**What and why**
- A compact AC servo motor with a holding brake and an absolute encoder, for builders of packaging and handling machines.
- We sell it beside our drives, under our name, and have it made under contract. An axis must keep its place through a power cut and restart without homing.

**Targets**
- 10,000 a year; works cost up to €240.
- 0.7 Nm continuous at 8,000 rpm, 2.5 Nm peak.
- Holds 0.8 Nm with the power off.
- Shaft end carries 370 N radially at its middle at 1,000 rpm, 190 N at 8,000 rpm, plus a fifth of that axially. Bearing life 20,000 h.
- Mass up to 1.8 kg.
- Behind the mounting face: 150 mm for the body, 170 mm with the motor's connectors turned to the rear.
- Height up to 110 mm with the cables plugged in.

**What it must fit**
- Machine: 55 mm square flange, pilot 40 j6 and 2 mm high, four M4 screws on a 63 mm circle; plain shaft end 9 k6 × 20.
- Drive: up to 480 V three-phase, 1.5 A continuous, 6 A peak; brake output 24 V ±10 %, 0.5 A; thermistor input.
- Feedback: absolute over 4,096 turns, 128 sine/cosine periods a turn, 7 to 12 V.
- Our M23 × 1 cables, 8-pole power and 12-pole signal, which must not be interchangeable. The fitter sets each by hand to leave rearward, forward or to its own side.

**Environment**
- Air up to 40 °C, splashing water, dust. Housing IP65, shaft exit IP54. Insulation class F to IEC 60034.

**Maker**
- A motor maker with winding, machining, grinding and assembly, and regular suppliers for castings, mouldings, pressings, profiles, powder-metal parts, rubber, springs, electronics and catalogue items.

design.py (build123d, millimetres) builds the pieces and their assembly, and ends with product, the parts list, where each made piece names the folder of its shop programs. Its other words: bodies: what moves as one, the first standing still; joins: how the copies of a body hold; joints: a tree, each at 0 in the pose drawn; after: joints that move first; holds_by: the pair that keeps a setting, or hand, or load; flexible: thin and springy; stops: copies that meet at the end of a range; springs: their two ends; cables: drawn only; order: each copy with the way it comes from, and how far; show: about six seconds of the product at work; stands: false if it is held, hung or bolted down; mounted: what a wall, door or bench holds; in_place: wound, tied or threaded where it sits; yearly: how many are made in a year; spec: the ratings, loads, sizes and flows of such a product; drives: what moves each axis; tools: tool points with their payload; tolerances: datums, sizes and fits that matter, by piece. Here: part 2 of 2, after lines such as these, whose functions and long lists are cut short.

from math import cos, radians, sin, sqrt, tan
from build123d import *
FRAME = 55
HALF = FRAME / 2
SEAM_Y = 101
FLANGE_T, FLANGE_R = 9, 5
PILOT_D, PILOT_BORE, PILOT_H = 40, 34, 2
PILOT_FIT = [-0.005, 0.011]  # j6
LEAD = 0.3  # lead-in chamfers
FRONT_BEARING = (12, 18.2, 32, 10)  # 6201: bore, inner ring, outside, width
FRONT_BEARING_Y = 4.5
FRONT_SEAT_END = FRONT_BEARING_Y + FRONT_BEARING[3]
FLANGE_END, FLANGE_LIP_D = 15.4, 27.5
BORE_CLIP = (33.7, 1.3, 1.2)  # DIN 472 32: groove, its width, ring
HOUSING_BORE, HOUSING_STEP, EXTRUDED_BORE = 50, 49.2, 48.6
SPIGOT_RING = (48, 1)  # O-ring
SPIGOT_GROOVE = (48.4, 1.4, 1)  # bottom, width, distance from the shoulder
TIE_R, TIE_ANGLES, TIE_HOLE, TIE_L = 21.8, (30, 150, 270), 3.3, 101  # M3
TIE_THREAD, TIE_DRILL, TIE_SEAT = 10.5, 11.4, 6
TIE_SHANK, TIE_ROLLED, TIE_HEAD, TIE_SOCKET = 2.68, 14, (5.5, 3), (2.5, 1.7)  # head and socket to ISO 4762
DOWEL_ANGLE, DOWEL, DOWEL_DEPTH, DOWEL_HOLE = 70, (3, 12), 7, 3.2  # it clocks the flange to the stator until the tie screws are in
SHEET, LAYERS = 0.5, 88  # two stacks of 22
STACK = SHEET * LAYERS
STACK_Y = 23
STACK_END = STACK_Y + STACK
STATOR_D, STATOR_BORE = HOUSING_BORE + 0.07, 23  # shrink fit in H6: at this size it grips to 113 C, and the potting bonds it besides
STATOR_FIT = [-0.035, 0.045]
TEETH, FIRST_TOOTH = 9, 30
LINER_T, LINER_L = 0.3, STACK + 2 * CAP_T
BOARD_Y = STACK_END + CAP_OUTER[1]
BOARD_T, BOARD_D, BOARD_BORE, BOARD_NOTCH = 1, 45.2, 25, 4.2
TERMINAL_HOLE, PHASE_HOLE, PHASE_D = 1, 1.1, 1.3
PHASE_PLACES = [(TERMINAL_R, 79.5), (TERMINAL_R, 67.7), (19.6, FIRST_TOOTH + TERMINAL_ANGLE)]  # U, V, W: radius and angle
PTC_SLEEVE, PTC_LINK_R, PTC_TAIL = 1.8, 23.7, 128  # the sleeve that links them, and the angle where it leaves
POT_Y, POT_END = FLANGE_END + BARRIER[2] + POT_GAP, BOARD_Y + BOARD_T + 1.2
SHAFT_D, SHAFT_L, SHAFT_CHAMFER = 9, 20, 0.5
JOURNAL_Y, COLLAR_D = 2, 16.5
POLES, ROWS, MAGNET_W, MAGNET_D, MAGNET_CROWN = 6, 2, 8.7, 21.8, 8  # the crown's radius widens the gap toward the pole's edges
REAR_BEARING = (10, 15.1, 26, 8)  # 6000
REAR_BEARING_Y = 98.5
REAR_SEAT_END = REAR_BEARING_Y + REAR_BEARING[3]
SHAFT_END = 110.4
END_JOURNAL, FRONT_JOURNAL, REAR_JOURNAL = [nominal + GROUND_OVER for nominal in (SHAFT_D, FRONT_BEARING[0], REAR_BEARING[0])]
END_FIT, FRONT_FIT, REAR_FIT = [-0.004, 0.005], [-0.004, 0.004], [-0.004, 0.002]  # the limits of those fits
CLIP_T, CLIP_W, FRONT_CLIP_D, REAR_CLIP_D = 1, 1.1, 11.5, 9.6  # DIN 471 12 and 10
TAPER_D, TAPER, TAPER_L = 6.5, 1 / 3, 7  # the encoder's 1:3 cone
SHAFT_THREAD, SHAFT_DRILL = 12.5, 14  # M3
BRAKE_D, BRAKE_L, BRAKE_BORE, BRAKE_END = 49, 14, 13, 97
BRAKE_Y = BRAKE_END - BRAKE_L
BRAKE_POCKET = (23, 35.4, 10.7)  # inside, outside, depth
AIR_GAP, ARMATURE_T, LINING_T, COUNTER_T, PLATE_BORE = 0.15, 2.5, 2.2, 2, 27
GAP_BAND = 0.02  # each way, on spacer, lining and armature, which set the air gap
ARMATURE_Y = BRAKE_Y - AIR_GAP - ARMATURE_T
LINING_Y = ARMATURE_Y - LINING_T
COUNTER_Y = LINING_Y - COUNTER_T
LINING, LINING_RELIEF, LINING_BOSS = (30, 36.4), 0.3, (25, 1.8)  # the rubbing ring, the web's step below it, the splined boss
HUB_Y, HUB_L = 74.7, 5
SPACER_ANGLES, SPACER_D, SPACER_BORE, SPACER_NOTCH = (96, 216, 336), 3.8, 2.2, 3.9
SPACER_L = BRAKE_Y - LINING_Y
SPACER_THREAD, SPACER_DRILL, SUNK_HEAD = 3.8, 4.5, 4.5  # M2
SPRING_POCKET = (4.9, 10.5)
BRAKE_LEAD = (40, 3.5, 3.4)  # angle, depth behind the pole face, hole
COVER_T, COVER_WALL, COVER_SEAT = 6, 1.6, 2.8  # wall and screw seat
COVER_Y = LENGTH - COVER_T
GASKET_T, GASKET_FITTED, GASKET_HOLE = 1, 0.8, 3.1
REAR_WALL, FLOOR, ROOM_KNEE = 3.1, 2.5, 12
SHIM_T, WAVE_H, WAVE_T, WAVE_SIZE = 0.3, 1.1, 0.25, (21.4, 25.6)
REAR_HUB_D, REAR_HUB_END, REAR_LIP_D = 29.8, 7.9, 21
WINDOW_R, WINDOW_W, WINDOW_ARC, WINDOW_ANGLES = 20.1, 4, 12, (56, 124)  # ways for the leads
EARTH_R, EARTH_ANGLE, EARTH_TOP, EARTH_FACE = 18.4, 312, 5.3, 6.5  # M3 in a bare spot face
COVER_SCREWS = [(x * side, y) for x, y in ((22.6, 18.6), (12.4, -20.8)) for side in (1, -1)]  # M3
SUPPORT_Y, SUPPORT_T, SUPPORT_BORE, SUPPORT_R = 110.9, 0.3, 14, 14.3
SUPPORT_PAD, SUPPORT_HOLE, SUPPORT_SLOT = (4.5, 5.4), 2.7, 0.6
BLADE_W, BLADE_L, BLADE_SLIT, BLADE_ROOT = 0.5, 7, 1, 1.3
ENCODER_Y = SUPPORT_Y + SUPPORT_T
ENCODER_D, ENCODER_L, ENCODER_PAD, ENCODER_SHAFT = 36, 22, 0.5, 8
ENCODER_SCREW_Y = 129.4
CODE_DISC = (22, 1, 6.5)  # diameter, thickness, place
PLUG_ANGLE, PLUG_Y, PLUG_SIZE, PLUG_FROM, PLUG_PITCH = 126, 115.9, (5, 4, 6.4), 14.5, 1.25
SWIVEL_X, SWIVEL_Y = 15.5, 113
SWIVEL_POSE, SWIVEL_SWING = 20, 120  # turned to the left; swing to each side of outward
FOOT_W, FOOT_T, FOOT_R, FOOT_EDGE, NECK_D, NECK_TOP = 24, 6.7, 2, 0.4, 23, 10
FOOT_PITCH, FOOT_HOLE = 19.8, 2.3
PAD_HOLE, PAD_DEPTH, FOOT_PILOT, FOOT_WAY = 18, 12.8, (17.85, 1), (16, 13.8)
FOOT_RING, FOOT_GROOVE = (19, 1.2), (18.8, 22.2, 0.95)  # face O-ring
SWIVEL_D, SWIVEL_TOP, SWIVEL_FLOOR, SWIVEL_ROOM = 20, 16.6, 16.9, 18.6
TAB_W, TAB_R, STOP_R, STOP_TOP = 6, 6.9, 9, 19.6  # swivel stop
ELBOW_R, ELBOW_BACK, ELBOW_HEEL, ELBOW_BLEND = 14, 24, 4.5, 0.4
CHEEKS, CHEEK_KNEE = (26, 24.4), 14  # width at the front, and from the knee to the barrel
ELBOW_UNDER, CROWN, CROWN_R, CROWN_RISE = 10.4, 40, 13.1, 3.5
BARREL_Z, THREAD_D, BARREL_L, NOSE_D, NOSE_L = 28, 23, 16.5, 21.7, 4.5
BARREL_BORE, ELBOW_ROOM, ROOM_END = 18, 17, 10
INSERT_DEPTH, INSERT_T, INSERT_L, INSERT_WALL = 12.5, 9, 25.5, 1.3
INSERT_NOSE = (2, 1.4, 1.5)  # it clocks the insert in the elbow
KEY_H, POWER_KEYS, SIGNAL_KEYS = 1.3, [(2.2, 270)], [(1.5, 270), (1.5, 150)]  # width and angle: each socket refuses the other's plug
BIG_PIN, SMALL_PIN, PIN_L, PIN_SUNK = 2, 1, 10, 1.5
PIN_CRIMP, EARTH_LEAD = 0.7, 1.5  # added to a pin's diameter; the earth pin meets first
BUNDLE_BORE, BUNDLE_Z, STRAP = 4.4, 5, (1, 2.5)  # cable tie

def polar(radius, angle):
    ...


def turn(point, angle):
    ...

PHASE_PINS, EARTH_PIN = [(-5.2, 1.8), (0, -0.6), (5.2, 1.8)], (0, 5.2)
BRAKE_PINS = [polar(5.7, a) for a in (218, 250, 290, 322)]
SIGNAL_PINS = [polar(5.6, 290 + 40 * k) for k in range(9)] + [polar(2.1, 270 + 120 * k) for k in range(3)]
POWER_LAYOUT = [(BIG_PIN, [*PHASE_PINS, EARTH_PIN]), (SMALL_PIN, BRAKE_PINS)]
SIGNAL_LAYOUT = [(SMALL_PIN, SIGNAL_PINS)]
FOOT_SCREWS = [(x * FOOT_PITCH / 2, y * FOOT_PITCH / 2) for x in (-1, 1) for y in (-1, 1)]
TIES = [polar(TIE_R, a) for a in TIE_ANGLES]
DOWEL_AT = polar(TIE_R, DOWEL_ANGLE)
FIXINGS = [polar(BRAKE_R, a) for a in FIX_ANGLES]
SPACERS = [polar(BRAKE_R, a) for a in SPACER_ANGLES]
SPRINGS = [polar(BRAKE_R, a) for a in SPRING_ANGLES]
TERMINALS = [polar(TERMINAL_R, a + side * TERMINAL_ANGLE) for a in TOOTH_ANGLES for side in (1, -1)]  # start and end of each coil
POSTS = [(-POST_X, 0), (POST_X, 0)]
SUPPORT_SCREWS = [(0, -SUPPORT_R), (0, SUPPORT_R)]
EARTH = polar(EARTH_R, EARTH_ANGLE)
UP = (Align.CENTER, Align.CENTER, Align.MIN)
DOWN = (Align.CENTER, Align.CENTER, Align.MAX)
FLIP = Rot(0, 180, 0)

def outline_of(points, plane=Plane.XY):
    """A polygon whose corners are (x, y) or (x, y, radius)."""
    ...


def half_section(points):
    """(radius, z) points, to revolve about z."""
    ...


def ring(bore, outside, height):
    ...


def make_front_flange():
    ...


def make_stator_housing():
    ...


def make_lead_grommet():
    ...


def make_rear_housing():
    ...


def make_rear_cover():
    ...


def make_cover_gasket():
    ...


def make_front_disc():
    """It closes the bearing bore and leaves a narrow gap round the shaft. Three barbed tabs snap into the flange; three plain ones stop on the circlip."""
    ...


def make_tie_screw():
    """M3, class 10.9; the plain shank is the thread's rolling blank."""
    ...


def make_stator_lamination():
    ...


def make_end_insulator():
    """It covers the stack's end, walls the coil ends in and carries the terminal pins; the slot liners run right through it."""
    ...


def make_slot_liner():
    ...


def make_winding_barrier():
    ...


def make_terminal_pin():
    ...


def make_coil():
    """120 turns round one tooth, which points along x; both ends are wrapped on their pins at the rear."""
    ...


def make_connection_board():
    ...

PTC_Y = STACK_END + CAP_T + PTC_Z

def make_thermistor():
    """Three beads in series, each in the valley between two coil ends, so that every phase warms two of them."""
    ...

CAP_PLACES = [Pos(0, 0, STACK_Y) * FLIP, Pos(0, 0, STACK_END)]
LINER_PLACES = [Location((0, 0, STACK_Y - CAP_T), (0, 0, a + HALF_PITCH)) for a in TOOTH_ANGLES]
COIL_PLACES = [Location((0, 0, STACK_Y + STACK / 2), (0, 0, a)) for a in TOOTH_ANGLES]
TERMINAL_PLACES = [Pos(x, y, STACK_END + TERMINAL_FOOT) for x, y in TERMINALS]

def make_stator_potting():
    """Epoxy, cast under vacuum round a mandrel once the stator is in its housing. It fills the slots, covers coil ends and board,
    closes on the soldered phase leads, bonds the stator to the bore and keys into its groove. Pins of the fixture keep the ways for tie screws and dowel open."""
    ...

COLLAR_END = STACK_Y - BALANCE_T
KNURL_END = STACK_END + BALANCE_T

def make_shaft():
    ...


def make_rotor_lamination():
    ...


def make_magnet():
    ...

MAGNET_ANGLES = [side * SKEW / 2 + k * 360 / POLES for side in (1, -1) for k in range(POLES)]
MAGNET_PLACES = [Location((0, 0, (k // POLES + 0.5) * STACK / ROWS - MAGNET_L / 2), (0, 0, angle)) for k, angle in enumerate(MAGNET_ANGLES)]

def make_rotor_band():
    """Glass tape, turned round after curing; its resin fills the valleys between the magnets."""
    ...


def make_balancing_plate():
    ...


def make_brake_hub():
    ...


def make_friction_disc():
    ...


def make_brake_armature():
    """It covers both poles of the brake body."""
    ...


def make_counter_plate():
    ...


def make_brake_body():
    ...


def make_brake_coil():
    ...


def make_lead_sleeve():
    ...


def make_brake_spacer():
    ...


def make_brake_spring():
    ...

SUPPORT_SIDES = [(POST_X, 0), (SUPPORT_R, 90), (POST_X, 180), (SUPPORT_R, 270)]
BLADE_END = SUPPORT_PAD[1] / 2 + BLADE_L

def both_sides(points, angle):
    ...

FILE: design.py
def support_points():
    depth, width = SUPPORT_PAD
    return [p for radius, angle in SUPPORT_SIDES
            for p in both_sides([(radius + BLADE_W / 2, BLADE_END + BLADE_ROOT, 1), (radius + BLADE_W / 2, width / 2, 0.4), (radius + depth / 2, width / 2, 1.5)], angle)]


def slit_points(radius, angle):
    """It frees a screw pad and its two blades from the middle of the plate."""
    blade, pad, half = radius - BLADE_W / 2, radius - SUPPORT_PAD[0] / 2, SUPPORT_PAD[1] / 2
    outer = [(blade, BLADE_END, 0.4), (blade, half, 0.4), (pad, half, 1)]
    inner = [(blade - BLADE_SLIT, BLADE_END, 0.4), (blade - BLADE_SLIT, half + BLADE_SLIT, 0.4), (pad - BLADE_SLIT, half + BLADE_SLIT, 1.5)]
    return both_sides(outer, angle) + both_sides(inner, angle)[::-1]


def make_torque_support():
    """Stiff against turning, soft in every other way: the blades at the posts give along x, those at the encoder along y, and all of them along the shaft."""
    with BuildPart() as support:
        with BuildSketch():
            add(outline_of(support_points()))
            add([outline_of(slit_points(*side)) for side in SUPPORT_SIDES], mode=Mode.SUBTRACT)
            Circle(SUPPORT_BORE / 2, mode=Mode.SUBTRACT)
            with Locations(*SUPPORT_SCREWS):
                Circle(SUPPORT_HOLE / 2, mode=Mode.SUBTRACT)
            with Locations(*POSTS):
                SlotCenterToCenter(SUPPORT_SLOT, SUPPORT_HOLE, rotation=90, mode=Mode.SUBTRACT)
        extrude(amount=SUPPORT_T)
    return support.part


def make_encoder_plug(play=0):
    """It points outward along x; the rib on one side is its key."""
    width, length, height = PLUG_SIZE
    with BuildPart() as plug:
        with BuildSketch(Plane.YZ):
            Rectangle(width + play, length + play)
            with Locations((0, length / 2)):
                Rectangle(1.2 + play, 1.2 + play)
        extrude(amount=height)
    return plug.part


def make_encoder_case():
    disc, thick, place = CODE_DISC
    bore = ENCODER_SHAFT / 2 + 0.03
    with BuildPart() as case:
        revolve(half_section([(bore, ENCODER_PAD), (ENCODER_D / 2, ENCODER_PAD), (ENCODER_D / 2, ENCODER_L - 1), (ENCODER_D / 2 - 1, ENCODER_L), (bore, ENCODER_L),
                              (bore, place + thick + 0.05), (disc / 2 + 0.5, place + thick + 0.05), (disc / 2 + 0.5, place - 0.05), (bore, place - 0.05)]), Axis.Z)
        with Locations(*SUPPORT_SCREWS):
            Cylinder(2.6, ENCODER_PAD, align=UP)
            Cylinder(1.25, 5, align=UP, mode=Mode.SUBTRACT)
        with Locations(Rot(0, 0, PLUG_ANGLE) * Pos(PLUG_FROM, 0, PLUG_Y - ENCODER_Y)):
            add(make_encoder_plug(-0.04), mode=Mode.SUBTRACT)
    return case.part


def make_encoder_shaft():
    disc, thick, place = CODE_DISC
    mouth, length, top, outer = SHAFT_END - ENCODER_Y, TAPER_L - 0.5, ENCODER_SCREW_Y - ENCODER_Y, ENCODER_SHAFT / 2
    with BuildPart() as shaft:
        revolve(half_section([(1.6, mouth - length), ((TAPER_D - TAPER * length) / 2, mouth - length), ((TAPER_D - TAPER * mouth) / 2, 0), (outer, 0), (outer, place),
                              (disc / 2, place), (disc / 2, place + thick), (outer, place + thick), (outer, top), (1.6, top)]), Axis.Z)
    return shaft.part


# ---- Connectors; the swivel's latch, seal, friction spring and earth contact are left out

MOUTH = Plane((0, ELBOW_BACK, BARREL_Z), x_dir=(-1, 0, 0), z_dir=(0, 1, 0))


def make_connector_foot():
    """The raised sector on the spigot stops the elbow's tab at both ends of its swing."""
    spigot, end = SWIVEL_D / 2 - 0.04, 180 - SWIVEL_SWING
    with BuildPart() as foot:
        with BuildSketch():
            RectangleRounded(FOOT_W, FOOT_W, FOOT_R)
        extrude(amount=FOOT_T)
        chamfer(foot.edges().group_by(Axis.Z)[-1], FOOT_EDGE)
        revolve(half_section([(0, FOOT_T), (NECK_D / 2, FOOT_T), (NECK_D / 2, NECK_TOP), (spigot, NECK_TOP), (spigot, SWIVEL_TOP - 0.9), (spigot - 0.5, SWIVEL_TOP), (0, SWIVEL_TOP)]), Axis.Z)
        Cone(FOOT_PILOT[0] / 2 - 0.1, FOOT_PILOT[0] / 2, FOOT_PILOT[1], align=DOWN)
        with BuildSketch(Plane.XY.offset(SWIVEL_TOP)):
            Circle(STOP_R)
            add(outline_of([(TAB_W / 2 / sin(radians(end)), 0), turn((FOOT_W, TAB_W / 2), -end), turn((FOOT_W, -TAB_W / 2), end)]), mode=Mode.INTERSECT)
        extrude(amount=STOP_TOP - SWIVEL_TOP)
        with Locations((0, 0, -FOOT_PILOT[1])):
            Cone(FOOT_WAY[0] / 2, FOOT_WAY[1] / 2, FOOT_PILOT[1] + STOP_TOP, align=UP, mode=Mode.SUBTRACT)
        add(ring(*FOOT_GROOVE), mode=Mode.SUBTRACT)
        with Locations(*FOOT_SCREWS):
            Hole(FOOT_HOLE / 2)
    return foot.part


def elbow_body():
    """A round front and a round crown meet in a mitre; the flat cheeks cut into both and narrow toward the barrel."""
    crown = Plane((0, ELBOW_BACK, CROWN - CROWN_R), x_dir=(1, 0, 0), z_dir=(0, -cos(radians(CROWN_RISE)), sin(radians(CROWN_RISE))))
    wide, narrow = CHEEKS[0] / 2, CHEEKS[1] / 2
    cheek = [(wide, -sqrt(ELBOW_R**2 - wide**2)), (narrow, CHEEK_KNEE), (narrow, ELBOW_BACK)]
    with BuildPart() as body:
        with BuildSketch():
            with BuildLine():
                Polyline(*cheek, *[(-x, y) for x, y in cheek[::-1]])
                RadiusArc((-wide, cheek[0][1]), cheek[0], -ELBOW_R)
            make_face()
        extrude(amount=FRAME)
        with BuildSketch(crown):
            Circle(CROWN_R)
            Rectangle(2 * CROWN_R, CROWN, align=(Align.CENTER, Align.MAX))
        extrude(amount=FRAME, both=True, mode=Mode.INTERSECT)
        side = [(-FRAME, ELBOW_UNDER), (ELBOW_BACK, ELBOW_UNDER, ELBOW_HEEL), (ELBOW_BACK, FRAME), (-FRAME, FRAME)]
        extrude(outline_of(side, Plane.YZ), amount=FRAME, both=True, mode=Mode.INTERSECT)
        fillet(body.edges().filter_by(lambda edge: edge.center().Z > BARREL_Z + CROWN_R / 2), ELBOW_BLEND)
        with Locations((0, 0, ELBOW_UNDER)):
            Cylinder(NECK_D / 2, ELBOW_UNDER - NECK_TOP, align=DOWN)
    return body.part


def elbow_rooms():
    """The swivel's bore, less the stop's tab; the insert's seat, less its nose; and the room for the leads between them."""
    with BuildPart() as rooms:
        revolve(half_section([(0, NECK_TOP), (SWIVEL_D / 2 + 2 * LEAD, NECK_TOP), (SWIVEL_D / 2, NECK_TOP + 2 * LEAD), (SWIVEL_D / 2, SWIVEL_FLOOR),
                              (SWIVEL_ROOM / 2, SWIVEL_FLOOR), (SWIVEL_ROOM / 2, BARREL_Z), (0, BARREL_Z)]), Axis.Z)
        with Locations((0, -TAB_R, SWIVEL_FLOOR)):
            Box(TAB_W, SWIVEL_D / 2 - TAB_R + 1, BARREL_Z, align=(Align.CENTER, Align.MAX, Align.MIN), mode=Mode.SUBTRACT)
        with Locations(MOUTH):
            Cylinder(BARREL_BORE / 2, INSERT_DEPTH, align=DOWN)
            Cylinder(ELBOW_ROOM / 2, ELBOW_BACK + ROOM_END, align=DOWN)
            with Locations((0, -BARREL_BORE / 2, -INSERT_DEPTH)):
                Box(INSERT_NOSE[0], 2 * INSERT_NOSE[1], INSERT_NOSE[2], align=UP, mode=Mode.SUBTRACT)
    return rooms.part


def make_elbow():
    with BuildPart() as elbow:
        add(elbow_body())
        add(elbow_rooms(), mode=Mode.SUBTRACT)
    return elbow.part


def make_barrel():
    """Outside thread M23 x 1 for the cable plug's nut."""
    bore, thread_end = BARREL_BORE / 2, BARREL_L - NOSE_L
    with BuildPart() as barrel:
        revolve(half_section([(bore, 0), (THREAD_D / 2, 0), (THREAD_D / 2, thread_end - (THREAD_D - NOSE_D) / 2), (NOSE_D / 2, thread_end), (NOSE_D / 2, BARREL_L - LEAD),
                              (NOSE_D / 2 - LEAD, BARREL_L), (bore + LEAD, BARREL_L), (bore, BARREL_L - LEAD)]), Axis.Z)
    return barrel.part


def contact_insert(contacts, keys):
    """The keys in its sleeve meet the cable plug before any pin does."""
    sleeve = BARREL_BORE / 2 - INSERT_WALL
    with BuildPart() as insert:
        Cylinder(BARREL_BORE / 2 + 0.02, INSERT_L, align=UP)
        with Locations((0, 0, INSERT_T)):
            Cylinder(sleeve, INSERT_L, align=UP, mode=Mode.SUBTRACT)
        for width, angle in keys:
            with Locations(Rot(0, 0, angle) * Pos(sleeve - KEY_H, 0, INSERT_T)):
                Box(KEY_H + INSERT_WALL / 2, width, INSERT_L - INSERT_T - 2, align=(Align.MIN, Align.CENTER, Align.MIN))
        for pin, places in contacts:
            with Locations(*places):
                Hole((pin + PIN_CRIMP) / 2 - 0.01)
        with Locations((0, -BARREL_BORE / 2, 0)):
            Box(INSERT_NOSE[0] + 0.15, 2 * INSERT_NOSE[1] + 0.2, INSERT_NOSE[2] + 0.2, align=UP, mode=Mode.SUBTRACT)
    return insert.part


def make_power_insert():
    return contact_insert(POWER_LAYOUT, POWER_KEYS)


def make_signal_insert():
    return contact_insert(SIGNAL_LAYOUT, SIGNAL_KEYS)


# ---- Standard parts

def make_pin(d, length=PIN_L):
    crimp, tip = (d + PIN_CRIMP) / 2, INSERT_T + length
    with BuildPart() as pin:
        revolve(half_section([(0, PIN_SUNK), (crimp, PIN_SUNK), (crimp, INSERT_T), (d / 2, INSERT_T), (d / 2, tip, 0.4 * d), (0, tip)]), Axis.Z)
    return pin.part


def make_cable_tie():
    thickness, width = STRAP
    with BuildPart() as tie:
        with BuildSketch():
            Circle(BUNDLE_BORE / 2 + thickness)
            RectangleRounded(3.6, 6.2, 0.5, align=(Align.CENTER, Align.MIN))
            Circle(BUNDLE_BORE / 2, mode=Mode.SUBTRACT)
        extrude(amount=width / 2, both=True)
    return tie.part


def make_cap_screw(d, length):
    head, key = {2: (3.8, 1.5), 2.5: (4.5, 2), 3: (5.5, 2.5)}[d]
    with BuildPart() as screw:
        revolve(half_section([(0, -length), (0.38 * d, -length), (d / 2, 0.12 * d - length), (d / 2, 0), (head / 2, 0), (head / 2, d, 0.12 * d), (0, d)]), Axis.Z)
        with BuildSketch(Plane.XY.offset(d)):
            RegularPolygon(key / 2, 6, major_radius=False)
        extrude(amount=-0.55 * d, mode=Mode.SUBTRACT)
    return screw.part


def make_button_screw(length):
    """M2.5"""
    with BuildPart() as screw:
        revolve(half_section([(0, -length), (0.95, -length), (1.25, 0.3 - length), (1.25, 0), (2.35, 0), (2.35, 0.5, 0.4), (0.95, 1.4), (0, 1.4)]), Axis.Z)
        with BuildSketch(Plane.XY.offset(1.4)):
            RegularPolygon(0.75, 6, major_radius=False)
        extrude(amount=-0.9, mode=Mode.SUBTRACT)
    return screw.part


def make_sunk_screw(length):
    """M2"""
    with BuildPart() as screw:
        revolve(half_section([(0, -length), (0.8, -length), (1, 0.2 - length), (1, 1 - SUNK_HEAD / 2), (SUNK_HEAD / 2, 0), (0, 0)]), Axis.Z)
        with BuildSketch():
            RegularPolygon(0.65, 6, major_radius=False)
        extrude(amount=-0.9, mode=Mode.SUBTRACT)
    return screw.part


def make_inner_ring(bearing):
    return ring(bearing[0], bearing[1], bearing[3])


def make_outer_ring(bearing):
    with BuildPart() as outer:
        add(ring(bearing[1] + 0.1, bearing[2], bearing[3]))
        chamfer(outer.edges().filter_by(GeomType.CIRCLE).group_by(SortBy.RADIUS)[-1], LEAD)
    return outer.part


def make_circlip(groove, band, thickness):
    """A positive band lies outside the groove's diameter (shaft), a negative one inside (bore)."""
    eye = groove / 2 + band
    with BuildPart() as clip:
        with BuildSketch():
            Circle(max(groove / 2, eye))
            Circle(min(groove / 2, eye), mode=Mode.SUBTRACT)
            with Locations((-2.2, eye - 0.4), (2.2, eye - 0.4)):
                Circle(1.3)
                Circle(0.6, mode=Mode.SUBTRACT)
            Rectangle(1.4, groove, align=(Align.CENTER, Align.MIN), mode=Mode.SUBTRACT)
        extrude(amount=thickness)
    return clip.part


def make_o_ring(bore, cord):
    with BuildPart() as seal:
        Torus((bore + cord) / 2, cord / 2)
    return seal.part


def make_dowel():
    with BuildPart() as dowel:
        Cylinder(DOWEL[0] / 2, DOWEL[1], align=UP)
        chamfer(dowel.edges().filter_by(GeomType.CIRCLE), LEAD)
    return dowel.part


def make_wave_spring():
    """Three waves, drawn 0.2 higher than its gap."""
    inner, outer = WAVE_SIZE
    rise = WAVE_H + 0.2 - WAVE_T
    with BuildPart() as spring:
        for angle in range(0, 121, 10):
            with BuildSketch(Plane.XZ.rotated((0, 0, angle))):
                with Locations(((inner + outer) / 4, WAVE_T / 2 + rise * (1 - cos(radians(3 * angle))) / 2)):
                    Rectangle((outer - inner) / 2, WAVE_T)
        wave = loft()
        with PolarLocations(0, 2, 120, 240):
            add(wave)
    return spring.part


def make_shim():
    return ring(20, REAR_BEARING[2] - 0.2, SHIM_T)


LUG_T, LUG_REACH, LUG_BARREL, LUG_ANGLE = 0.6, 3.4, (2.6, 4), 62
LOCK_WASHER = (3.2, 6, 0.4)  # DIN 6798


def make_lock_washer():
    return ring(*LOCK_WASHER)


def make_earth_lug():
    diameter, length = LUG_BARREL
    with BuildPart() as lug:
        with BuildSketch():
            Circle(2.8)
            Rectangle(LUG_REACH + length, 2, align=(Align.MIN, Align.CENTER))
            Circle(1.6, mode=Mode.SUBTRACT)
        extrude(amount=LUG_T)
        with Locations(Plane((LUG_REACH, 0, diameter / 2 + 0.1), z_dir=(1, 0, 0))):
            Cylinder(diameter / 2, length, align=UP)
    return lug.part


# ---- Places

AXIS = Plane((0, 0, HALF), x_dir=(-1, 0, 0), z_dir=(0, 1, 0)).location


def at(y, place=(0, 0), angle=0):
    return AXIS * Pos(*place, y) * Rot(0, 0, angle)


FEET = [Location((-SWIVEL_X, SWIVEL_Y, FRAME), (0, 0, 180)), Location((SWIVEL_X, SWIVEL_Y, FRAME))]
ELBOWS = [Location((side * SWIVEL_X, SWIVEL_Y, FRAME), (0, 0, SWIVEL_POSE)) for side in (-1, 1)]
MOUTHS = [elbow * MOUTH.location for elbow in ELBOWS]
INSERTS = [mouth * Pos(0, 0, -INSERT_DEPTH) for mouth in MOUTHS]
LUG = at(SEAM_Y + EARTH_TOP, EARTH, LUG_ANGLE)

SLEEVE = at(BRAKE_Y + BRAKE_LEAD[1], polar(BRAKE_POCKET[1] / 2 + 0.1, BRAKE_LEAD[0]), BRAKE_LEAD[0]) * Rot(0, 90, 0)
PLUG = at(PLUG_Y, polar(PLUG_FROM, PLUG_ANGLE), PLUG_ANGLE)
PACKS = [at(STACK_Y), at(STACK_END) * Rot(180, 0, 0)]


def station(body, place, point=(0, 0, 0), direction=(0, 0, 1)):
    """A point of a lead's way, with its direction, given in the frame of a place."""
    start, end = (place * Pos(*point)).position, (place * Pos(*point) * Pos(*direction)).position
    return [body, [round(v, 2) for v in start], [round(v, 3) for v in (end - start).normalized()]]


def along(radius, angle, y, swirl=0):
    return station("frame", at(y, polar(radius, angle), angle), direction=(0, swirl, 1))


def up_to_pin(side, place, pin):
    """Up the swivel's axis in a tied bundle, and round the elbow to a contact's crimp barrel."""
    body, radius, count = (("power elbow", 1.5, 6), ("signal elbow", 1.75, 10))[side]
    x, y = polar(radius, place * 360 / count)
    return [*[station("frame", FEET[side], (x, y, BUNDLE_Z + dz)) for dz in (-3, 3)], station(body, INSERTS[side], (*pin, PIN_SUNK))]


LEAD_R, LEAD_BOW, WALL_Y = 20.9, 22, SEAM_Y + FLOOR  # the leads lie in the brake's channels, bowed away from its disc


def through_wall(window_angle, offset):
    """Past the brake and through a grommet in the bearing wall, offset in degrees from its middle."""
    return [along(radius, window_angle + offset, y) for radius, y in ((LEAD_R, BRAKE_END), (WINDOW_R + 0.3, SEAM_Y - 0.5), (WINDOW_R + 0.3, WALL_Y + 1))]


def phase_lead(k):
    (radius, start), offset, first = PHASE_PLACES[k], 7.2 - 3.8 * k, BOARD_Y + BOARD_T
    swing = WINDOW_ANGLES[0] + offset - start
    swirl = 1.4 * radians(swing) * LEAD_BOW / (BRAKE_END - first)
    return [along(radius, start, first), along(LEAD_BOW, start + swing / 3, BRAKE_Y, swirl), *through_wall(WINDOW_ANGLES[0], offset), *up_to_pin(0, 4 - k, PHASE_PINS[k])]


def brake_lead(k):
    angle, depth, _ = BRAKE_LEAD
    side, hole = (0.55, -0.55)[k], at(BRAKE_Y + depth, angle=angle)
    return [*[station("frame", hole, (BRAKE_POCKET[1] / 2 + out, side, 0), (1, 0, 0)) for out in (0, 0.7)], station("frame", hole, (LEAD_BOW + 1.4, side + 0.5, 4.8), (0, 0.25, 1)),
            *through_wall(WINDOW_ANGLES[0], -4 - 3 * k)[1:], *up_to_pin(0, 1 - k, BRAKE_PINS[1 + k])]


def earth_lead():
    """Round the bearing's hub, under the torque support."""
    height = LUG_BARREL[0] / 2 + 0.1
    level, radius = at(SEAM_Y + EARTH_TOP + height), REAR_HUB_D / 2 + 1.4
    return [station("frame", LUG, (LUG_REACH + LUG_BARREL[1], 0, height), (1, 0, 0)), station("frame", level, (radius, -1, 0), (0, 1, 0)),
            station("frame", level, (radius - 1.5, TIES[0][1], 0.5), (0, 1, 0.1)), *up_to_pin(0, 5, EARTH_PIN)]


def thermistor_lead(k):
    side = (0.4, -0.4)[k]
    return [station("frame", at(POT_END, angle=PTC_TAIL), (PTC_LINK_R, side, 0)), *through_wall(WINDOW_ANGLES[1], PTC_TAIL - WINDOW_ANGLES[1] + 3 * side), *up_to_pin(1, 8 - k, SIGNAL_PINS[9 + k])]


def encoder_lead(k):
    across, row = (k // 2 - 1.5) * PLUG_PITCH, (k % 2 - 0.5) * PLUG_PITCH
    return [station("frame", PLUG, (PLUG_SIZE[2], across, row), (1, 0, 0)), *up_to_pin(1, (6, 5, 4, 3, 9, 2, 0, 1)[k], SIGNAL_PINS[k])]


if __name__ == "__main__":
    stator_lamination, rotor_lamination, insulator, liner, coil = make_stator_lamination(), make_rotor_lamination(), make_end_insulator(), make_slot_liner(), make_coil()
    magnet, balancing_plate, spacer, spring = make_magnet(), make_balancing_plate(), make_brake_spacer(), make_brake_spring()
    foot, elbow, barrel, big_pin, small_pin, terminal_pin = make_connector_foot(), make_elbow(), make_barrel(), make_pin(BIG_PIN), make_pin(SMALL_PIN), make_terminal_pin()
    spigot_ring, foot_ring, grommet = make_o_ring(*SPIGOT_RING), make_o_ring(*FOOT_RING), make_lead_grommet()
    tie_screw, cover_screw, fixing_screw, sunk_screw = make_tie_screw(), make_cap_screw(3, 8), make_cap_screw(2.5, 10), make_sunk_screw(10)
    foot_screw, post_screw, button_screw = make_cap_screw(2, 10), make_cap_screw(2.5, 5), make_button_screw(4)
    cable_tie = make_cable_tie()
    groove_middle = SPIGOT_GROOVE[2] + SPIGOT_GROOVE[1] / 2
    assembly = Compound(children=[
        at(0) * make_front_flange(),  # Front flange-1
        at(FLANGE_T) * make_stator_housing(),  # Stator housing-1
        at(SEAM_Y) * make_rear_housing(),  # Rear housing-1
        at(COVER_Y) * make_rear_cover(),  # Rear cover-1
        at(COVER_Y - (GASKET_T - GASKET_FITTED) / 2) * make_cover_gasket(),  # Cover gasket-1
        at(0) * make_front_disc(),  # Front disc-1
        *[at(y) * spigot_ring for y in (FLANGE_T + groove_middle, SEAM_Y - groove_middle)],  # Spigot O-ring
        *[at(WALL_Y, angle=a) * grommet for a in WINDOW_ANGLES],  # Lead grommet
        *[at(SEAM_Y + TIE_SEAT, place) * tie_screw for place in TIES],  # Tie screw
        *[at(COVER_Y + COVER_SEAT, place) * cover_screw for place in COVER_SCREWS],  # Cover screw
        *[at(STACK_Y + k * SHEET) * stator_lamination for k in range(LAYERS)],  # Stator lamination
        at(FLANGE_END - DOWEL_DEPTH, DOWEL_AT) * make_dowel(),  # Stator dowel-1
        at(FLANGE_END) * make_winding_barrier(),  # Winding barrier-1
        *[AXIS * place * insulator for place in CAP_PLACES],  # End insulator
        *[AXIS * place * liner for place in LINER_PLACES],  # Slot liner
        *[AXIS * place * terminal_pin for place in TERMINAL_PLACES],  # Terminal pin
        *[AXIS * place * coil for place in COIL_PLACES],  # Stator coil
        at(BOARD_Y) * make_connection_board(),  # Connection board-1
        at(PTC_Y) * make_thermistor(),  # Thermistor-1
        at(0) * make_stator_potting(),  # Stator potting-1
        at(0) * make_shaft(),  # Shaft-1
        *[pack * Pos(0, 0, k * SHEET) * rotor_lamination for pack in PACKS for k in range(LAYERS // ROWS)],  # Rotor lamination
        *[at(STACK_Y) * place * magnet for place in MAGNET_PLACES],  # Magnet
        at(STACK_Y) * make_rotor_band(),  # Rotor band-1
        *[at(y) * FLIP * balancing_plate for y in (STACK_Y, KNURL_END)],  # Balancing plate
        at(FRONT_BEARING_Y) * make_inner_ring(FRONT_BEARING),  # Front bearing inner-1
        at(FRONT_BEARING_Y) * make_outer_ring(FRONT_BEARING),  # Front bearing outer-1
        at(FRONT_BEARING_Y - BORE_CLIP[2]) * make_circlip(BORE_CLIP[0], -2.7, BORE_CLIP[2]),  # Bore circlip-1
        at(FRONT_BEARING_Y - CLIP_T) * make_circlip(FRONT_CLIP_D, 1.7, CLIP_T),  # Front circlip-1
        at(REAR_BEARING_Y) * make_inner_ring(REAR_BEARING),  # Rear bearing inner-1
        at(REAR_BEARING_Y) * make_outer_ring(REAR_BEARING),  # Rear bearing outer-1
        at(REAR_SEAT_END) * make_circlip(REAR_CLIP_D, 1.7, CLIP_T),  # Rear circlip-1
        at(REAR_SEAT_END) * make_shim(),  # Bearing shim-1
        at(REAR_SEAT_END + SHIM_T - 0.1) * make_wave_spring(),  # Wave spring-1
        at(HUB_Y) * make_brake_hub(),  # Brake hub-1
        at(LINING_Y) * make_friction_disc(),  # Friction disc-1
        at(ARMATURE_Y) * make_brake_armature(),  # Brake armature-1
        at(COUNTER_Y) * make_counter_plate(),  # Counter plate-1
        at(BRAKE_Y) * make_brake_body(),  # Brake body-1
        at(BRAKE_Y + 0.4) * make_brake_coil(),  # Brake coil-1
        SLEEVE * make_lead_sleeve(),  # Lead sleeve-1
        *[at(LINING_Y, place) * spacer for place in SPACERS],  # Brake spacer
        *[at(BRAKE_Y - AIR_GAP, place) * spring for place in SPRINGS],  # Brake spring
        *[at(COUNTER_Y, place) * FLIP * sunk_screw for place in SPACERS],  # Counter plate screw
        *[at(SEAM_Y + FLOOR, place) * fixing_screw for place in FIXINGS],  # Brake screw
        at(ENCODER_Y) * make_encoder_case(),  # Encoder case-1
        at(ENCODER_Y) * make_encoder_shaft(),  # Encoder shaft-1
        at(ENCODER_SCREW_Y) * make_cap_screw(3, 30),  # Encoder screw-1
        at(SUPPORT_Y) * make_torque_support(),  # Torque support-1
        *[at(SUPPORT_Y, place) * FLIP * button_screw for place in SUPPORT_SCREWS],  # Support screw
        *[at(ENCODER_Y, place) * post_screw for place in POSTS],  # Post screw
        PLUG * make_encoder_plug(),  # Encoder plug-1
        LUG * make_earth_lug(),  # Earth lug-1
        LUG * Pos(0, 0, LUG_T) * make_lock_washer(),  # Lock washer-1
        LUG * Pos(0, 0, LUG_T + LOCK_WASHER[2]) * make_cap_screw(3, 6),  # Earth screw-1
        *[place * foot for place in FEET],  # Connector foot
        *[place * Pos(0, 0, FOOT_GROOVE[2] / 2) * foot_ring for place in FEET],  # Foot O-ring
        *[place * Pos(x, y, FOOT_T) * foot_screw for place in FEET for x, y in FOOT_SCREWS],  # Foot screw
        *[place * elbow for place in ELBOWS],  # Elbow
        *[place * barrel for place in MOUTHS],  # Barrel
        INSERTS[0] * make_power_insert(),  # Power insert-1
        INSERTS[1] * make_signal_insert(),  # Signal insert-1
        *[place * Pos(0, 0, BUNDLE_Z) * cable_tie for place in FEET],  # Cable tie
        *[INSERTS[0] * Pos(*place) * big_pin for place in PHASE_PINS],  # Power pin
        INSERTS[0] * Pos(*EARTH_PIN) * make_pin(BIG_PIN, length=PIN_L + EARTH_LEAD),  # Earth pin-1
        *[INSERTS[0] * Pos(*place) * small_pin for place in BRAKE_PINS],  # Brake pin
        *[INSERTS[1] * Pos(*place) * small_pin for place in SIGNAL_PINS],  # Signal pin
    ])


def copies(name, count):
    return [f"{name}-{k + 1}" for k in range(count)]


def put(names, way=None, travel=None):
    step = {"put": [names] if isinstance(names, str) else names}
    return step if way is None else {**step, "from": list(way), "travel": travel}


def tapped(d, pitch, start, end):
    return {"male": False, "d": d, "pitch": pitch, "from": list(start), "to": list(end)}


def made(folder, material, finish, **more):
    return {"folder": folder, "material": material, "finish": finish, **more}


FRONT, REAR, ABOVE, BELOW = (0, -1, 0), (0, 1, 0), (0, 0, 1), (0, 0, -1)
OUTWARD = (*polar(1, 90 + SWIVEL_POSE), 0)
INWARD = (*polar(-1, 90 + SWIVEL_POSE), 0)
STATOR_SHEETS, ROTOR_SHEETS, COILS, MAGNETS = copies("Stator lamination", LAYERS), copies("Rotor lamination", LAYERS), copies("Stator coil", TEETH), copies("Magnet", POLES * ROWS)
CONTACTS = [[*copies("Power pin", len(PHASE_PINS)), "Earth pin-1", *copies("Brake pin", len(BRAKE_PINS))], copies("Signal pin", len(SIGNAL_PINS))]
INSERT_NAMES, TERMINAL_PINS = ["Power insert-1", "Signal insert-1"], copies("Terminal pin", len(TERMINALS))
PACK_SHEETS = [ROTOR_SHEETS[:LAYERS // ROWS], ROTOR_SHEETS[LAYERS // ROWS:]]
RECEPTACLE = "angled receptacle shell M23 x 1, IP67, rotatable against a 2 N m friction brake, earth and screen bonded through its bare flange"
ENCODER = "absolute multiturn encoder 36 mm, 128 sin/cos periods, 4096 turns, 7 to 12 V 60 mA, taper shaft"
LOCKED = [(["Encoder screw-1"], "Shaft-1"), (copies("Tie screw", len(TIES)), "Front flange-1"), (copies("Support screw", 2), "Encoder case-1"),
          (copies("Counter plate screw", len(SPACERS)) + copies("Brake screw", len(FIXINGS)), "Brake body-1"),
          (copies("Post screw", 2) + copies("Foot screw", 8) + copies("Cover screw", len(COVER_SCREWS)), "Rear housing-1")]
BLACK, SHELL = "#2a2a2b paint", "#47474a paint"
JOURNAL_POINTS = [[END_JOURNAL / 2, 0, -SHAFT_L / 2], [FRONT_JOURNAL / 2, 0, FRONT_BEARING_Y + FRONT_BEARING[3] / 2], [REAR_JOURNAL / 2, 0, REAR_BEARING_Y + REAR_BEARING[3] / 2]]


def radial(angle):
    return (-cos(radians(angle)), 0, sin(radians(angle)))


product = {
    "name": "AC servo motor, 55 mm flange, with brake and multiturn encoder",
    "yearly": 10000,
    "pieces": {
        "Front flange": made("front_flange", "aluminium A380", "aluminium"),
        "Stator housing": made("stator_housing", "aluminium 6061-T6", BLACK),
        "Rear housing": made("rear_housing", "aluminium A380", BLACK),
        "Rear cover": made("rear_cover", "aluminium A380", BLACK),
        "Cover gasket": made("cover_gasket", "rubber FKM", "black rubber"),
        "Front disc": made("front_disc", "PA6", "black plastic"),
        "Lead grommet": made("lead_grommet", "silicone", "#b5482f rubber"),
        "Tie screw": made("tie_screw", "bolt steel 23MnB4", "zinc steel", threads=[{**tapped(3, 0.5, (0, 0, -TIE_L), (0, 0, TIE_ROLLED - TIE_L)), "male": True}]),
        "Stator lamination": made("stator_lamination", "electrical steel M400-50A", "steel"),
        "End insulator": made("end_insulator", "PBT-GF30 V0", "#e6dfc8 plastic"),
        "Slot liner": made("slot_liner", "PPSU", "#d9b36a plastic"),
        "Winding barrier": made("winding_barrier", "PET", "white plastic"),
        "Connection board": made("connection_board", "FR4", "green plastic"),
        "Shaft": made("shaft", "alloy steel 42CrMo4", "steel", threads=[tapped(3, 0.5, (0, 0, SHAFT_END - TAPER_L), (0, 0, SHAFT_END - SHAFT_THREAD))]),
        "Rotor lamination": made("rotor_lamination", "electrical steel M400-50A", "steel"),
        "Balancing plate": made("balancing_plate", "brass C360", "brass"),
        "Brake hub": made("brake_hub", "sintered steel", "steel"),
        "Friction disc": made("friction_disc", "bakelite", "#5a4632 plastic"),  # phenolic brake compound, friction 0.35 at least: 1.3 N m
        "Brake armature": made("brake_armature", "steel DC01", "blackened steel"),
        "Counter plate": made("counter_plate", "steel DC01", "blackened steel"),
        "Brake body": made("brake_body", "sintered steel", "steel"),
        "Brake spacer": made("brake_spacer", "stainless steel 303", "stainless steel"),
        "Brake spring": made("brake_spring", "spring steel", "steel"),
        "Torque support": made("torque_support", "stainless spring steel 301", "stainless steel"),
        "Connector foot": {"bought": RECEPTACLE, "material": "zinc", "finish": "#19191a paint", "grams": 26},
        "Elbow": {"bought": RECEPTACLE, "material": "zinc", "finish": SHELL, "grams": 77},
        "Barrel": {"bought": RECEPTACLE, "material": "brass C360", "finish": "nickel", "grams": 20,
                   "threads": [{**tapped(THREAD_D, 1, (0, 0, 0), (0, 0, BARREL_L - NOSE_L)), "male": True}]},
        "Power insert": {"bought": "M23 power insert, 8 poles, 630 V, coded and sealed, with earth clip to the shell", "material": "PA6-GF30 V0", "finish": "black plastic", "grams": 4.5},
        "Signal insert": {"bought": "M23 signal insert, 12 poles, 160 V, coded and sealed", "material": "PA6-GF30 V0", "finish": "black plastic", "grams": 4.5},
        "Stator coil": {"bought": "enamelled copper wire 0.335 class F, 120 turns, 2.7 ohm, wound on the tooth", "material": "copper", "finish": "copper", "grams": 11},
        "Terminal pin": {"bought": "tinned terminal pin 0.8 x 6.5 with a knurled foot, 5 A", "material": "phosphor bronze", "finish": "tin", "grams": 0.03},
        "Stator potting": {"bought": "filled epoxy potting resin, class H, 20 kV/mm", "material": "epoxy resin", "finish": "#3b2f2a plastic", "grams": 29},
        "Thermistor": {"bought": "triple PTC thermistor 145 C to DIN 44082, sleeved for reinforced insulation 4 kV, with leads", "finish": "blue plastic", "grams": 0.4},
        "Magnet": {"bought": "NdFeB N48UH loaf magnet 21.7 x 8.7 x 2.6, crown R8, nickel-plated", "finish": "nickel", "grams": 3.2},
        "Rotor band": {"bought": "glass banding tape 0.2 with resin", "material": "glass fibre tape", "finish": "#c9c39a plastic", "grams": 2.2},
        "Brake coil": {"bought": "potted brake coil 24 V 9.5 W, 1200 turns of 0.2 enamelled wire", "material": "copper", "finish": "copper", "grams": 33},
        "Lead sleeve": {"bought": "silicone insulating sleeve 2.6 x 0.4, cut to length", "material": "silicone", "finish": "#b5482f rubber", "grams": 0.02},
        # Both bearings have shields and grease for life; each is drawn as its two rings
        "Front bearing inner": {"bought": "BEARING 6201"},
        "Front bearing outer": {"bought": "BEARING 6201"},
        "Rear bearing inner": {"bought": "BEARING 6000"},
        "Rear bearing outer": {"bought": "BEARING 6000"},
        "Bore circlip": {"bought": "circlip DIN 472 32 x 1.2", "material": "spring steel", "finish": "blackened steel", "flexible": True, "grams": 2.2},
        "Front circlip": {"bought": "circlip DIN 471 12 x 1", "material": "spring steel", "finish": "blackened steel", "flexible": True, "grams": 0.5},
        "Rear circlip": {"bought": "circlip DIN 471 10 x 1", "material": "spring steel", "finish": "blackened steel", "flexible": True, "grams": 0.4},
        "Bearing shim": {"bought": "shim ring 20 x 25.8 x 0.3", "material": "spring steel", "finish": "steel", "grams": 0.5},  # picked from a set at assembly
        "Wave spring": {"bought": "wave spring washer for a 26 mm bearing, 2.4 free, 30 N at 1.1", "material": "spring steel", "finish": "blackened steel", "flexible": True, "grams": 0.3},
        "Stator dowel": {"bought": "ISO2338 3x12"},
        "Lock washer": {"bought": "serrated lock washer DIN 6798 A 3.2", "material": "spring steel", "finish": "zinc steel", "grams": 0.05},
        "Spigot O-ring": {"bought": "ORING 48x1", "material": "rubber FKM"},
        "Foot O-ring": {"bought": "ORING 19x1.2", "material": "rubber FKM"},
        "Encoder case": {"bought": ENCODER, "finish": "aluminium", "grams": 60, "threads": [tapped(2.5, 0.45, (x, y, 0), (x, y, 5)) for x, y in SUPPORT_SCREWS]},
        "Encoder shaft": {"bought": ENCODER, "finish": "stainless steel", "grams": 10},
        "Encoder plug": {"bought": "keyed crimp plug, 2 x 4 poles at 1.25, 1 A", "material": "PBT-GF30", "finish": "white plastic", "grams": 0.3},
        "Cable tie": {"bought": "heat-stabilised cable tie 2.5 wide", "material": "PA6", "finish": "white plastic", "flexible": True, "grams": 0.1},
        "Earth lug": {"bought": "ring terminal M3, 0.5 mm2", "material": "copper", "finish": "tin", "grams": 0.25},
        "Power pin": {"bought": "crimp pin contact 2 mm for M23, 630 V 20 A", "material": "brass C360", "finish": "gold", "grams": 0.6},
        "Earth pin": {"bought": "crimp pin contact 2 mm for M23, leading, 20 A", "material": "brass C360", "finish": "gold", "grams": 0.6},
        "Brake pin": {"bought": "crimp pin contact 1 mm for M23, 250 V 7 A", "material": "brass C360", "finish": "gold", "grams": 0.2},
        "Signal pin": {"bought": "crimp pin contact 1 mm for M23, 250 V 7 A", "material": "brass C360", "finish": "gold", "grams": 0.2},
        # Cover and foot screws stand in the wet and are black zinc-plated
        "Cover screw": {"bought": "ISO4762 M3x8", "finish": "blackened steel"},
        "Brake screw": {"bought": "ISO4762 M2.5x10"},
        "Counter plate screw": {"bought": "ISO10642 M2x10"},
        "Encoder screw": {"bought": "ISO4762 M3x30"},
        "Support screw": {"bought": "ISO7380 M2.5x4"},
        "Post screw": {"bought": "ISO4762 M2.5x5"},
        "Earth screw": {"bought": "ISO4762 M3x6"},
        "Foot screw": {"bought": "ISO4762 M2x10", "finish": "blackened steel"},
    },
    "bodies": {
        "frame": ["Stator housing-1"],
        # The friction disc turns with the rotor but floats along its spline
        "rotor": ["Shaft-1", *ROTOR_SHEETS, *MAGNETS, "Rotor band-1", *copies("Balancing plate", 2), "Front bearing inner-1", "Rear bearing inner-1",
                  "Front circlip-1", "Rear circlip-1", "Brake hub-1", "Friction disc-1", "Encoder shaft-1", "Encoder screw-1"],
        "armature": ["Brake armature-1"],
        "power elbow": ["Elbow-1", "Barrel-1", INSERT_NAMES[0], *CONTACTS[0]],
        "signal elbow": ["Elbow-2", "Barrel-2", INSERT_NAMES[1], *CONTACTS[1]],
    },
    "joins": [
        *[[sheet, "Stator housing-1", "press"] for sheet in STATOR_SHEETS],
        *[[a, b, "glue"] for pack in (STATOR_SHEETS, *PACK_SHEETS) for a, b in zip(pack, pack[1:])],  # the sheets' bonding varnish
        *[[coil, cap, "tie"] for coil in COILS for cap in copies("End insulator", 2)],
        *[join for k, pin in enumerate(TERMINAL_PINS) for join in ([pin, "End insulator-2", "press"], [pin, COILS[k // 2], "solder"], [pin, "Connection board-1", "solder"])],
        *[["Stator potting-1", piece, "glue"] for piece in ("Stator housing-1", STATOR_SHEETS[-1], *copies("End insulator", 2), *copies("Slot liner", TEETH), *COILS, "Connection board-1", "Thermistor-1")],
        *[[piece, "Shaft-1", "press"] for piece in (*ROTOR_SHEETS, *copies("Balancing plate", 2), "Brake hub-1", "Front bearing inner-1", "Rear bearing inner-1")],
        *[[magnet, PACK_SHEETS[k // POLES][LAYERS // (2 * ROWS)], "glue"] for k, magnet in enumerate(MAGNETS)],
        *[["Rotor band-1", magnet, "glue"] for magnet in MAGNETS],
        ["Front circlip-1", "Shaft-1", "snap"],
        ["Rear circlip-1", "Shaft-1", "snap"],
        ["Bore circlip-1", "Front flange-1", "snap"],
        ["Stator dowel-1", "Front flange-1", "press"],
        ["Winding barrier-1", "Front flange-1", "glue"],
        *[[screw, piece, "glue"] for screws, piece in LOCKED for screw in screws],  # held by their threads; the glue is a thread-locker that a driver breaks
        ["Front disc-1", "Front flange-1", "snap"],
        *[[piece, "Brake body-1", "glue"] for piece in ("Brake coil-1", "Lead sleeve-1")],
        *[[grommet, "Rear housing-1", "press"] for grommet in copies("Lead grommet", 2)],
        ["Encoder plug-1", "Encoder case-1", "press"],  # a friction lock, pulled by hand
        # Inserts and pins latch as they are pushed home, and come out with their maker's tool
        *[[insert, f"Barrel-{k + 1}", "press"] for k, insert in enumerate(INSERT_NAMES)],
        *[[pin, insert, "press"] for insert, pins in zip(INSERT_NAMES, CONTACTS) for pin in pins],
    ],
    "joints": [
        {"name": "shaft", "type": "hinge", "on": "frame", "moves": "rotor", "at": [0, FRONT_BEARING_Y, HALF], "axis": [0, 1, 0]},
        {"name": "brake release", "type": "slide", "on": "frame", "moves": "armature", "at": [0, ARMATURE_Y, HALF], "axis": [0, 1, 0], "range": [0, AIR_GAP]},
        # Each elbow has its whole swing only while the other points outward.
        {"name": "power swivel", "type": "hinge", "on": "frame", "moves": "power elbow", "at": [-SWIVEL_X, SWIVEL_Y, FRAME + NECK_TOP], "axis": [0, 0, 1],
         "range": [90 - SWIVEL_POSE - SWIVEL_SWING, 90 - SWIVEL_POSE + SWIVEL_SWING], "after": {"signal swivel": -90 - SWIVEL_POSE}, "holds_by": ["Connector foot-1", "Elbow-1"]},
        {"name": "signal swivel", "type": "hinge", "on": "frame", "moves": "signal elbow", "at": [SWIVEL_X, SWIVEL_Y, FRAME + NECK_TOP], "axis": [0, 0, 1],
         "range": [-90 - SWIVEL_POSE - SWIVEL_SWING, -90 - SWIVEL_POSE + SWIVEL_SWING], "after": {"power swivel": 90 - SWIVEL_POSE}, "holds_by": ["Connector foot-2", "Elbow-2"]},
    ],
    "stops": [
        {"joint": "brake release", "at": 0, "between": ["Brake armature-1", "Friction disc-1"]},
        {"joint": "brake release", "at": AIR_GAP, "between": ["Brake armature-1", "Brake body-1"]},
        *[{"joint": "power swivel", "at": 90 - SWIVEL_POSE + way * SWIVEL_SWING, "between": ["Elbow-1", "Connector foot-1"]} for way in (-1, 1)],
        *[{"joint": "signal swivel", "at": -90 - SWIVEL_POSE + way * SWIVEL_SWING, "between": ["Elbow-2", "Connector foot-2"]} for way in (-1, 1)],
    ],
    "springs": [{"copy": f"Brake spring-{k + 1}", "from": ["frame", [-x, BRAKE_Y + SPRING_POCKET[1], HALF + y]], "to": ["armature", [-x, BRAKE_Y - AIR_GAP, HALF + y]]}
                for k, (x, y) in enumerate(SPRINGS)],
    "drives": [
        {"joint": "shaft", "by": [COILS[0], MAGNETS[0]], "rated": 0.7, "peak": 2.5, "speed": 8000 * 6, "brake": True},
    ],
    "tools": [{"on": "Shaft-1", "at": [0, -SHAFT_L / 2, HALF], "payload_kg": 19}],
    # Supply, all from the drive in its cabinet, which also cuts the torque at an emergency stop:
    # - phases U, V, W, up to 480 V, 1.2 A at stall and 4.8 A peak: 2 mm pins of the left connector, 0.5 mm2 leads, connection board, three coils a phase in star
    # - earth: the fourth 2 mm pin, 0.5 mm2 lead, ring lug on a bare spot face of the rear housing, under a screw of its own;
    #   both connector shells, and with them the cables' screens, are bonded to the bare pad under their feet
    # - brake output, 24 V 0.40 A: two 1 mm pins of the left connector, 0.25 mm2 leads, brake coil; without current the springs close the brake
    # - encoder, 7 to 12 V 60 mA, with sine, cosine, their references and the data pair: eight pins of the right connector, 0.14 mm2 leads, keyed plug
    # - thermistor input, 2.5 V 1 mA: two pins of the right connector, the sensor's own leads
    "cables": [
        *[{"d": PHASE_D, "finish": f"{colour} plastic", "through": phase_lead(k)} for k, colour in enumerate(("brown", "black", "grey"))],
        {"d": PHASE_D, "finish": "#7fb024 plastic", "through": earth_lead()},
        *[{"d": 1, "finish": f"{colour} plastic", "through": brake_lead(k)} for k, colour in enumerate(("red", "blue"))],
        *[{"d": 0.7, "finish": "white plastic", "through": thermistor_lead(k)} for k in range(2)],
        *[{"d": 0.8, "finish": f"{colour} plastic", "through": encoder_lead(k)} for k, colour in enumerate(("red", "blue", "white", "brown", "pink", "black", "grey", "green"))],
    ],
    "order": [
        {"group": "stator", "steps": [
            put(STATOR_SHEETS[0]), *[put(sheet, REAR, 2) for sheet in STATOR_SHEETS[1:]],
            put("End insulator-1", FRONT, 5), put("End insulator-2", REAR, 5), put(TERMINAL_PINS, REAR, 6), put(copies("Slot liner", TEETH), REAR, LINER_L + 7),
            *[{"put": [coil], "in_place": "wound"} for coil in COILS],
            put("Thermistor-1", REAR, 6), put("Connection board-1", REAR, 5)]},
        {"group": "potted stator", "steps": [put("Stator housing-1"), put("@stator", REAR, 86), {"put": ["Stator potting-1"], "in_place": "poured"}]},
        {"group": "front end", "steps": [
            put("Front flange-1"), put(["Front bearing inner-1", "Front bearing outer-1"], FRONT, 18), put("Bore circlip-1", FRONT, 8), put("Spigot O-ring-1", REAR, 7),
            put("Stator dowel-1", REAR, DOWEL_DEPTH + 1), put("Winding barrier-1", REAR, 7)]},
        *[{"group": f"rotor pack {k + 1}", "steps": [put(pack[0]), *[put(sheet, (REAR, FRONT)[k], 2) for sheet in pack[1:]]]} for k, pack in enumerate(PACK_SHEETS)],
        {"group": "brake", "steps": [
            put("Brake body-1"), put("Brake coil-1", FRONT, 12), put("Lead sleeve-1", radial(BRAKE_LEAD[0]), 6),
            put(copies("Brake spring", len(SPRINGS)), FRONT, 12), put(copies("Brake spacer", len(SPACERS)), FRONT, 3),
            put("Brake armature-1", FRONT, 7), put("Friction disc-1", FRONT, 5), put("Counter plate-1", FRONT, 3), put(copies("Counter plate screw", len(SPACERS)), FRONT, 11)]},
        {"group": "rear end", "steps": [
            put("Rear housing-1"), put(copies("Lead grommet", 2), REAR, 30), put("Wave spring-1", FRONT, 12), put("Bearing shim-1", FRONT, 11), put("Spigot O-ring-2", FRONT, 5)]},
        {"group": "rotor", "steps": [
            put("Shaft-1"), put("Balancing plate-1", REAR, SHAFT_END - COLLAR_END + 1),
            *[put(f"@rotor pack {k + 1}", REAR, SHAFT_END - STACK_Y + 1 - k * STACK / ROWS) for k in range(ROWS)],
            put("Balancing plate-2", REAR, SHAFT_END - STACK_END + 1),
            *[put(magnet, radial(angle), 5) for magnet, angle in zip(MAGNETS, MAGNET_ANGLES)],
            {"put": ["Rotor band-1"], "in_place": "wound"}, put("Brake hub-1", REAR, SHAFT_END - HUB_Y + 1),
            # The brake goes on by hand, in view and before any bearing; 24 V holds it open, so that its disc floats onto the spline
            put("@brake", REAR, SHAFT_END - COUNTER_Y + 1), put(["Rear bearing inner-1", "Rear bearing outer-1"], REAR, 13), put("Rear circlip-1", REAR, 5),
            put("@rear end", REAR, 15), put(copies("Brake screw", len(FIXINGS)), REAR, 40)]},
        {"group": "encoder", "steps": [
            put(["Encoder case-1", "Encoder shaft-1"]), put("Torque support-1", FRONT, 9), put(copies("Support screw", 2), FRONT, 9)]},
        *[step for k in range(2) for step in (
            {"group": f"contacts {k + 1}", "steps": [put(INSERT_NAMES[k]), put(CONTACTS[k], INWARD, 22)]},
            {"group": f"foot {k + 1}", "steps": [put(f"Connector foot-{k + 1}"), put(f"Foot O-ring-{k + 1}", BELOW, 3)]})],
        # The shaft stands with its rear end on an anvil, which reaches it through the rear housing's open bore; a sprung collar carries that housing.
        # The stator is lowered over the rotor, and a stepped sleeve presses on the front bearing's inner ring and the flange together
        put("@rotor"), put("@potted stator", FRONT, SEAM_Y + SHAFT_L + 2), put("@front end", FRONT, 42), put("Front circlip-1", FRONT, 26),
        put(copies("Tie screw", len(TIES)), REAR, 125), put("Earth lug-1", REAR, 27), put("Lock washer-1", REAR, 26), put("Earth screw-1", REAR, 30),
        put("@encoder", REAR, 27), put("Encoder screw-1", REAR, 35), put(copies("Post screw", 2), REAR, 28),

        # The leads are drawn up through foot and elbow and crimped to their pins; these go into the insert from behind
        {"put": copies("Cable tie", 2), "in_place": "tied"}, put("@foot 1", ABOVE, 9), put("@foot 2", ABOVE, 22), put(copies("Foot screw", 8), ABOVE, 24),
        put(["Elbow-1", "Barrel-1"], ABOVE, 11), put(["Elbow-2", "Barrel-2"], ABOVE, 36), *[put(f"@contacts {k}", OUTWARD, 40) for k in (1, 2)],
        {"put": ["Encoder plug-1"], "path": [[3.7 * v for v in radial(PLUG_ANGLE)], [0, 22, 0]]},
        put("Cover gasket-1", REAR, 6), put("Rear cover-1", REAR, 6), put(copies("Cover screw", len(COVER_SCREWS)), REAR, 12), put("Front disc-1", FRONT, 25),
    ],
    "show": [
        {"move": {"signal swivel": -110}, "seconds": 0.8},
        {"move": {"power swivel": 100}, "seconds": 0.8},
        {"move": {"brake release": AIR_GAP}, "seconds": 0.3},
        {"move": {"shaft": 1080}, "seconds": 1.6, "steady": True},
        {"move": {"shaft": 720}, "seconds": 1},
        {"move": {"brake release": 0}, "seconds": 0.3},
        {"move": {"power swivel": 0}, "seconds": 0.7},
        {"move": {"signal swivel": 0}, "seconds": 0.7},
    ],
    "tolerances": {
        "Shaft": {"datums": [[0, COLLAR_D / 2 - LEAD, FRONT_SEAT_END]],
                  "features": [{"at": point, "size": fit} for point, fit in zip(JOURNAL_POINTS, (END_FIT, FRONT_FIT, REAR_FIT))]},
        "Front flange": {"features": [{"at": [PILOT_D / 2, 0, -PILOT_H / 2], "size": PILOT_FIT}]},
        "Stator housing": {"features": [{"at": [0, 0, STACK_Y + STACK / 2 - FLANGE_T], "d": HOUSING_BORE, "size": "H6"}]},
        "Stator lamination": {"features": [{"at": [STATOR_D / 2, 0, SHEET / 2], "size": STATOR_FIT}]},
        **{piece: {"datums": [[radius, 0, 0]], "features": [{"at": [radius, 0, height], "place": GAP_BAND}]}
           for piece, radius, height in (("Brake spacer", (SPACER_D + SPACER_BORE) / 4, SPACER_L), ("Friction disc", sum(LINING) / 4, LINING_T), ("Brake armature", sum(LINING) / 4, ARMATURE_T))},
    },
    "stands": False,
    "mounted": ["Front flange-1"],
    "spec": {
        "grams": 1600,
        "mates": [["Front flange-1", "PCD 63"], ["Barrel-1", "M23x1"], ["Barrel-2", "M23x1"]],
        "volts": 480, "watts": 600, "ip": 54,  # the housing is IP65, the shaft exit IP54
        "loads": [{"on": "Shaft-1", "newtons": 370, "way": [0, 0, -1], "at": [0, -SHAFT_L / 2, HALF]},
                  {"on": "Shaft-1", "newtons": 74, "way": [0, 1, 0], "at": [0, -SHAFT_L, HALF]},
                  {"joint": "shaft", "newton_metres": 2.5}],
    },
}
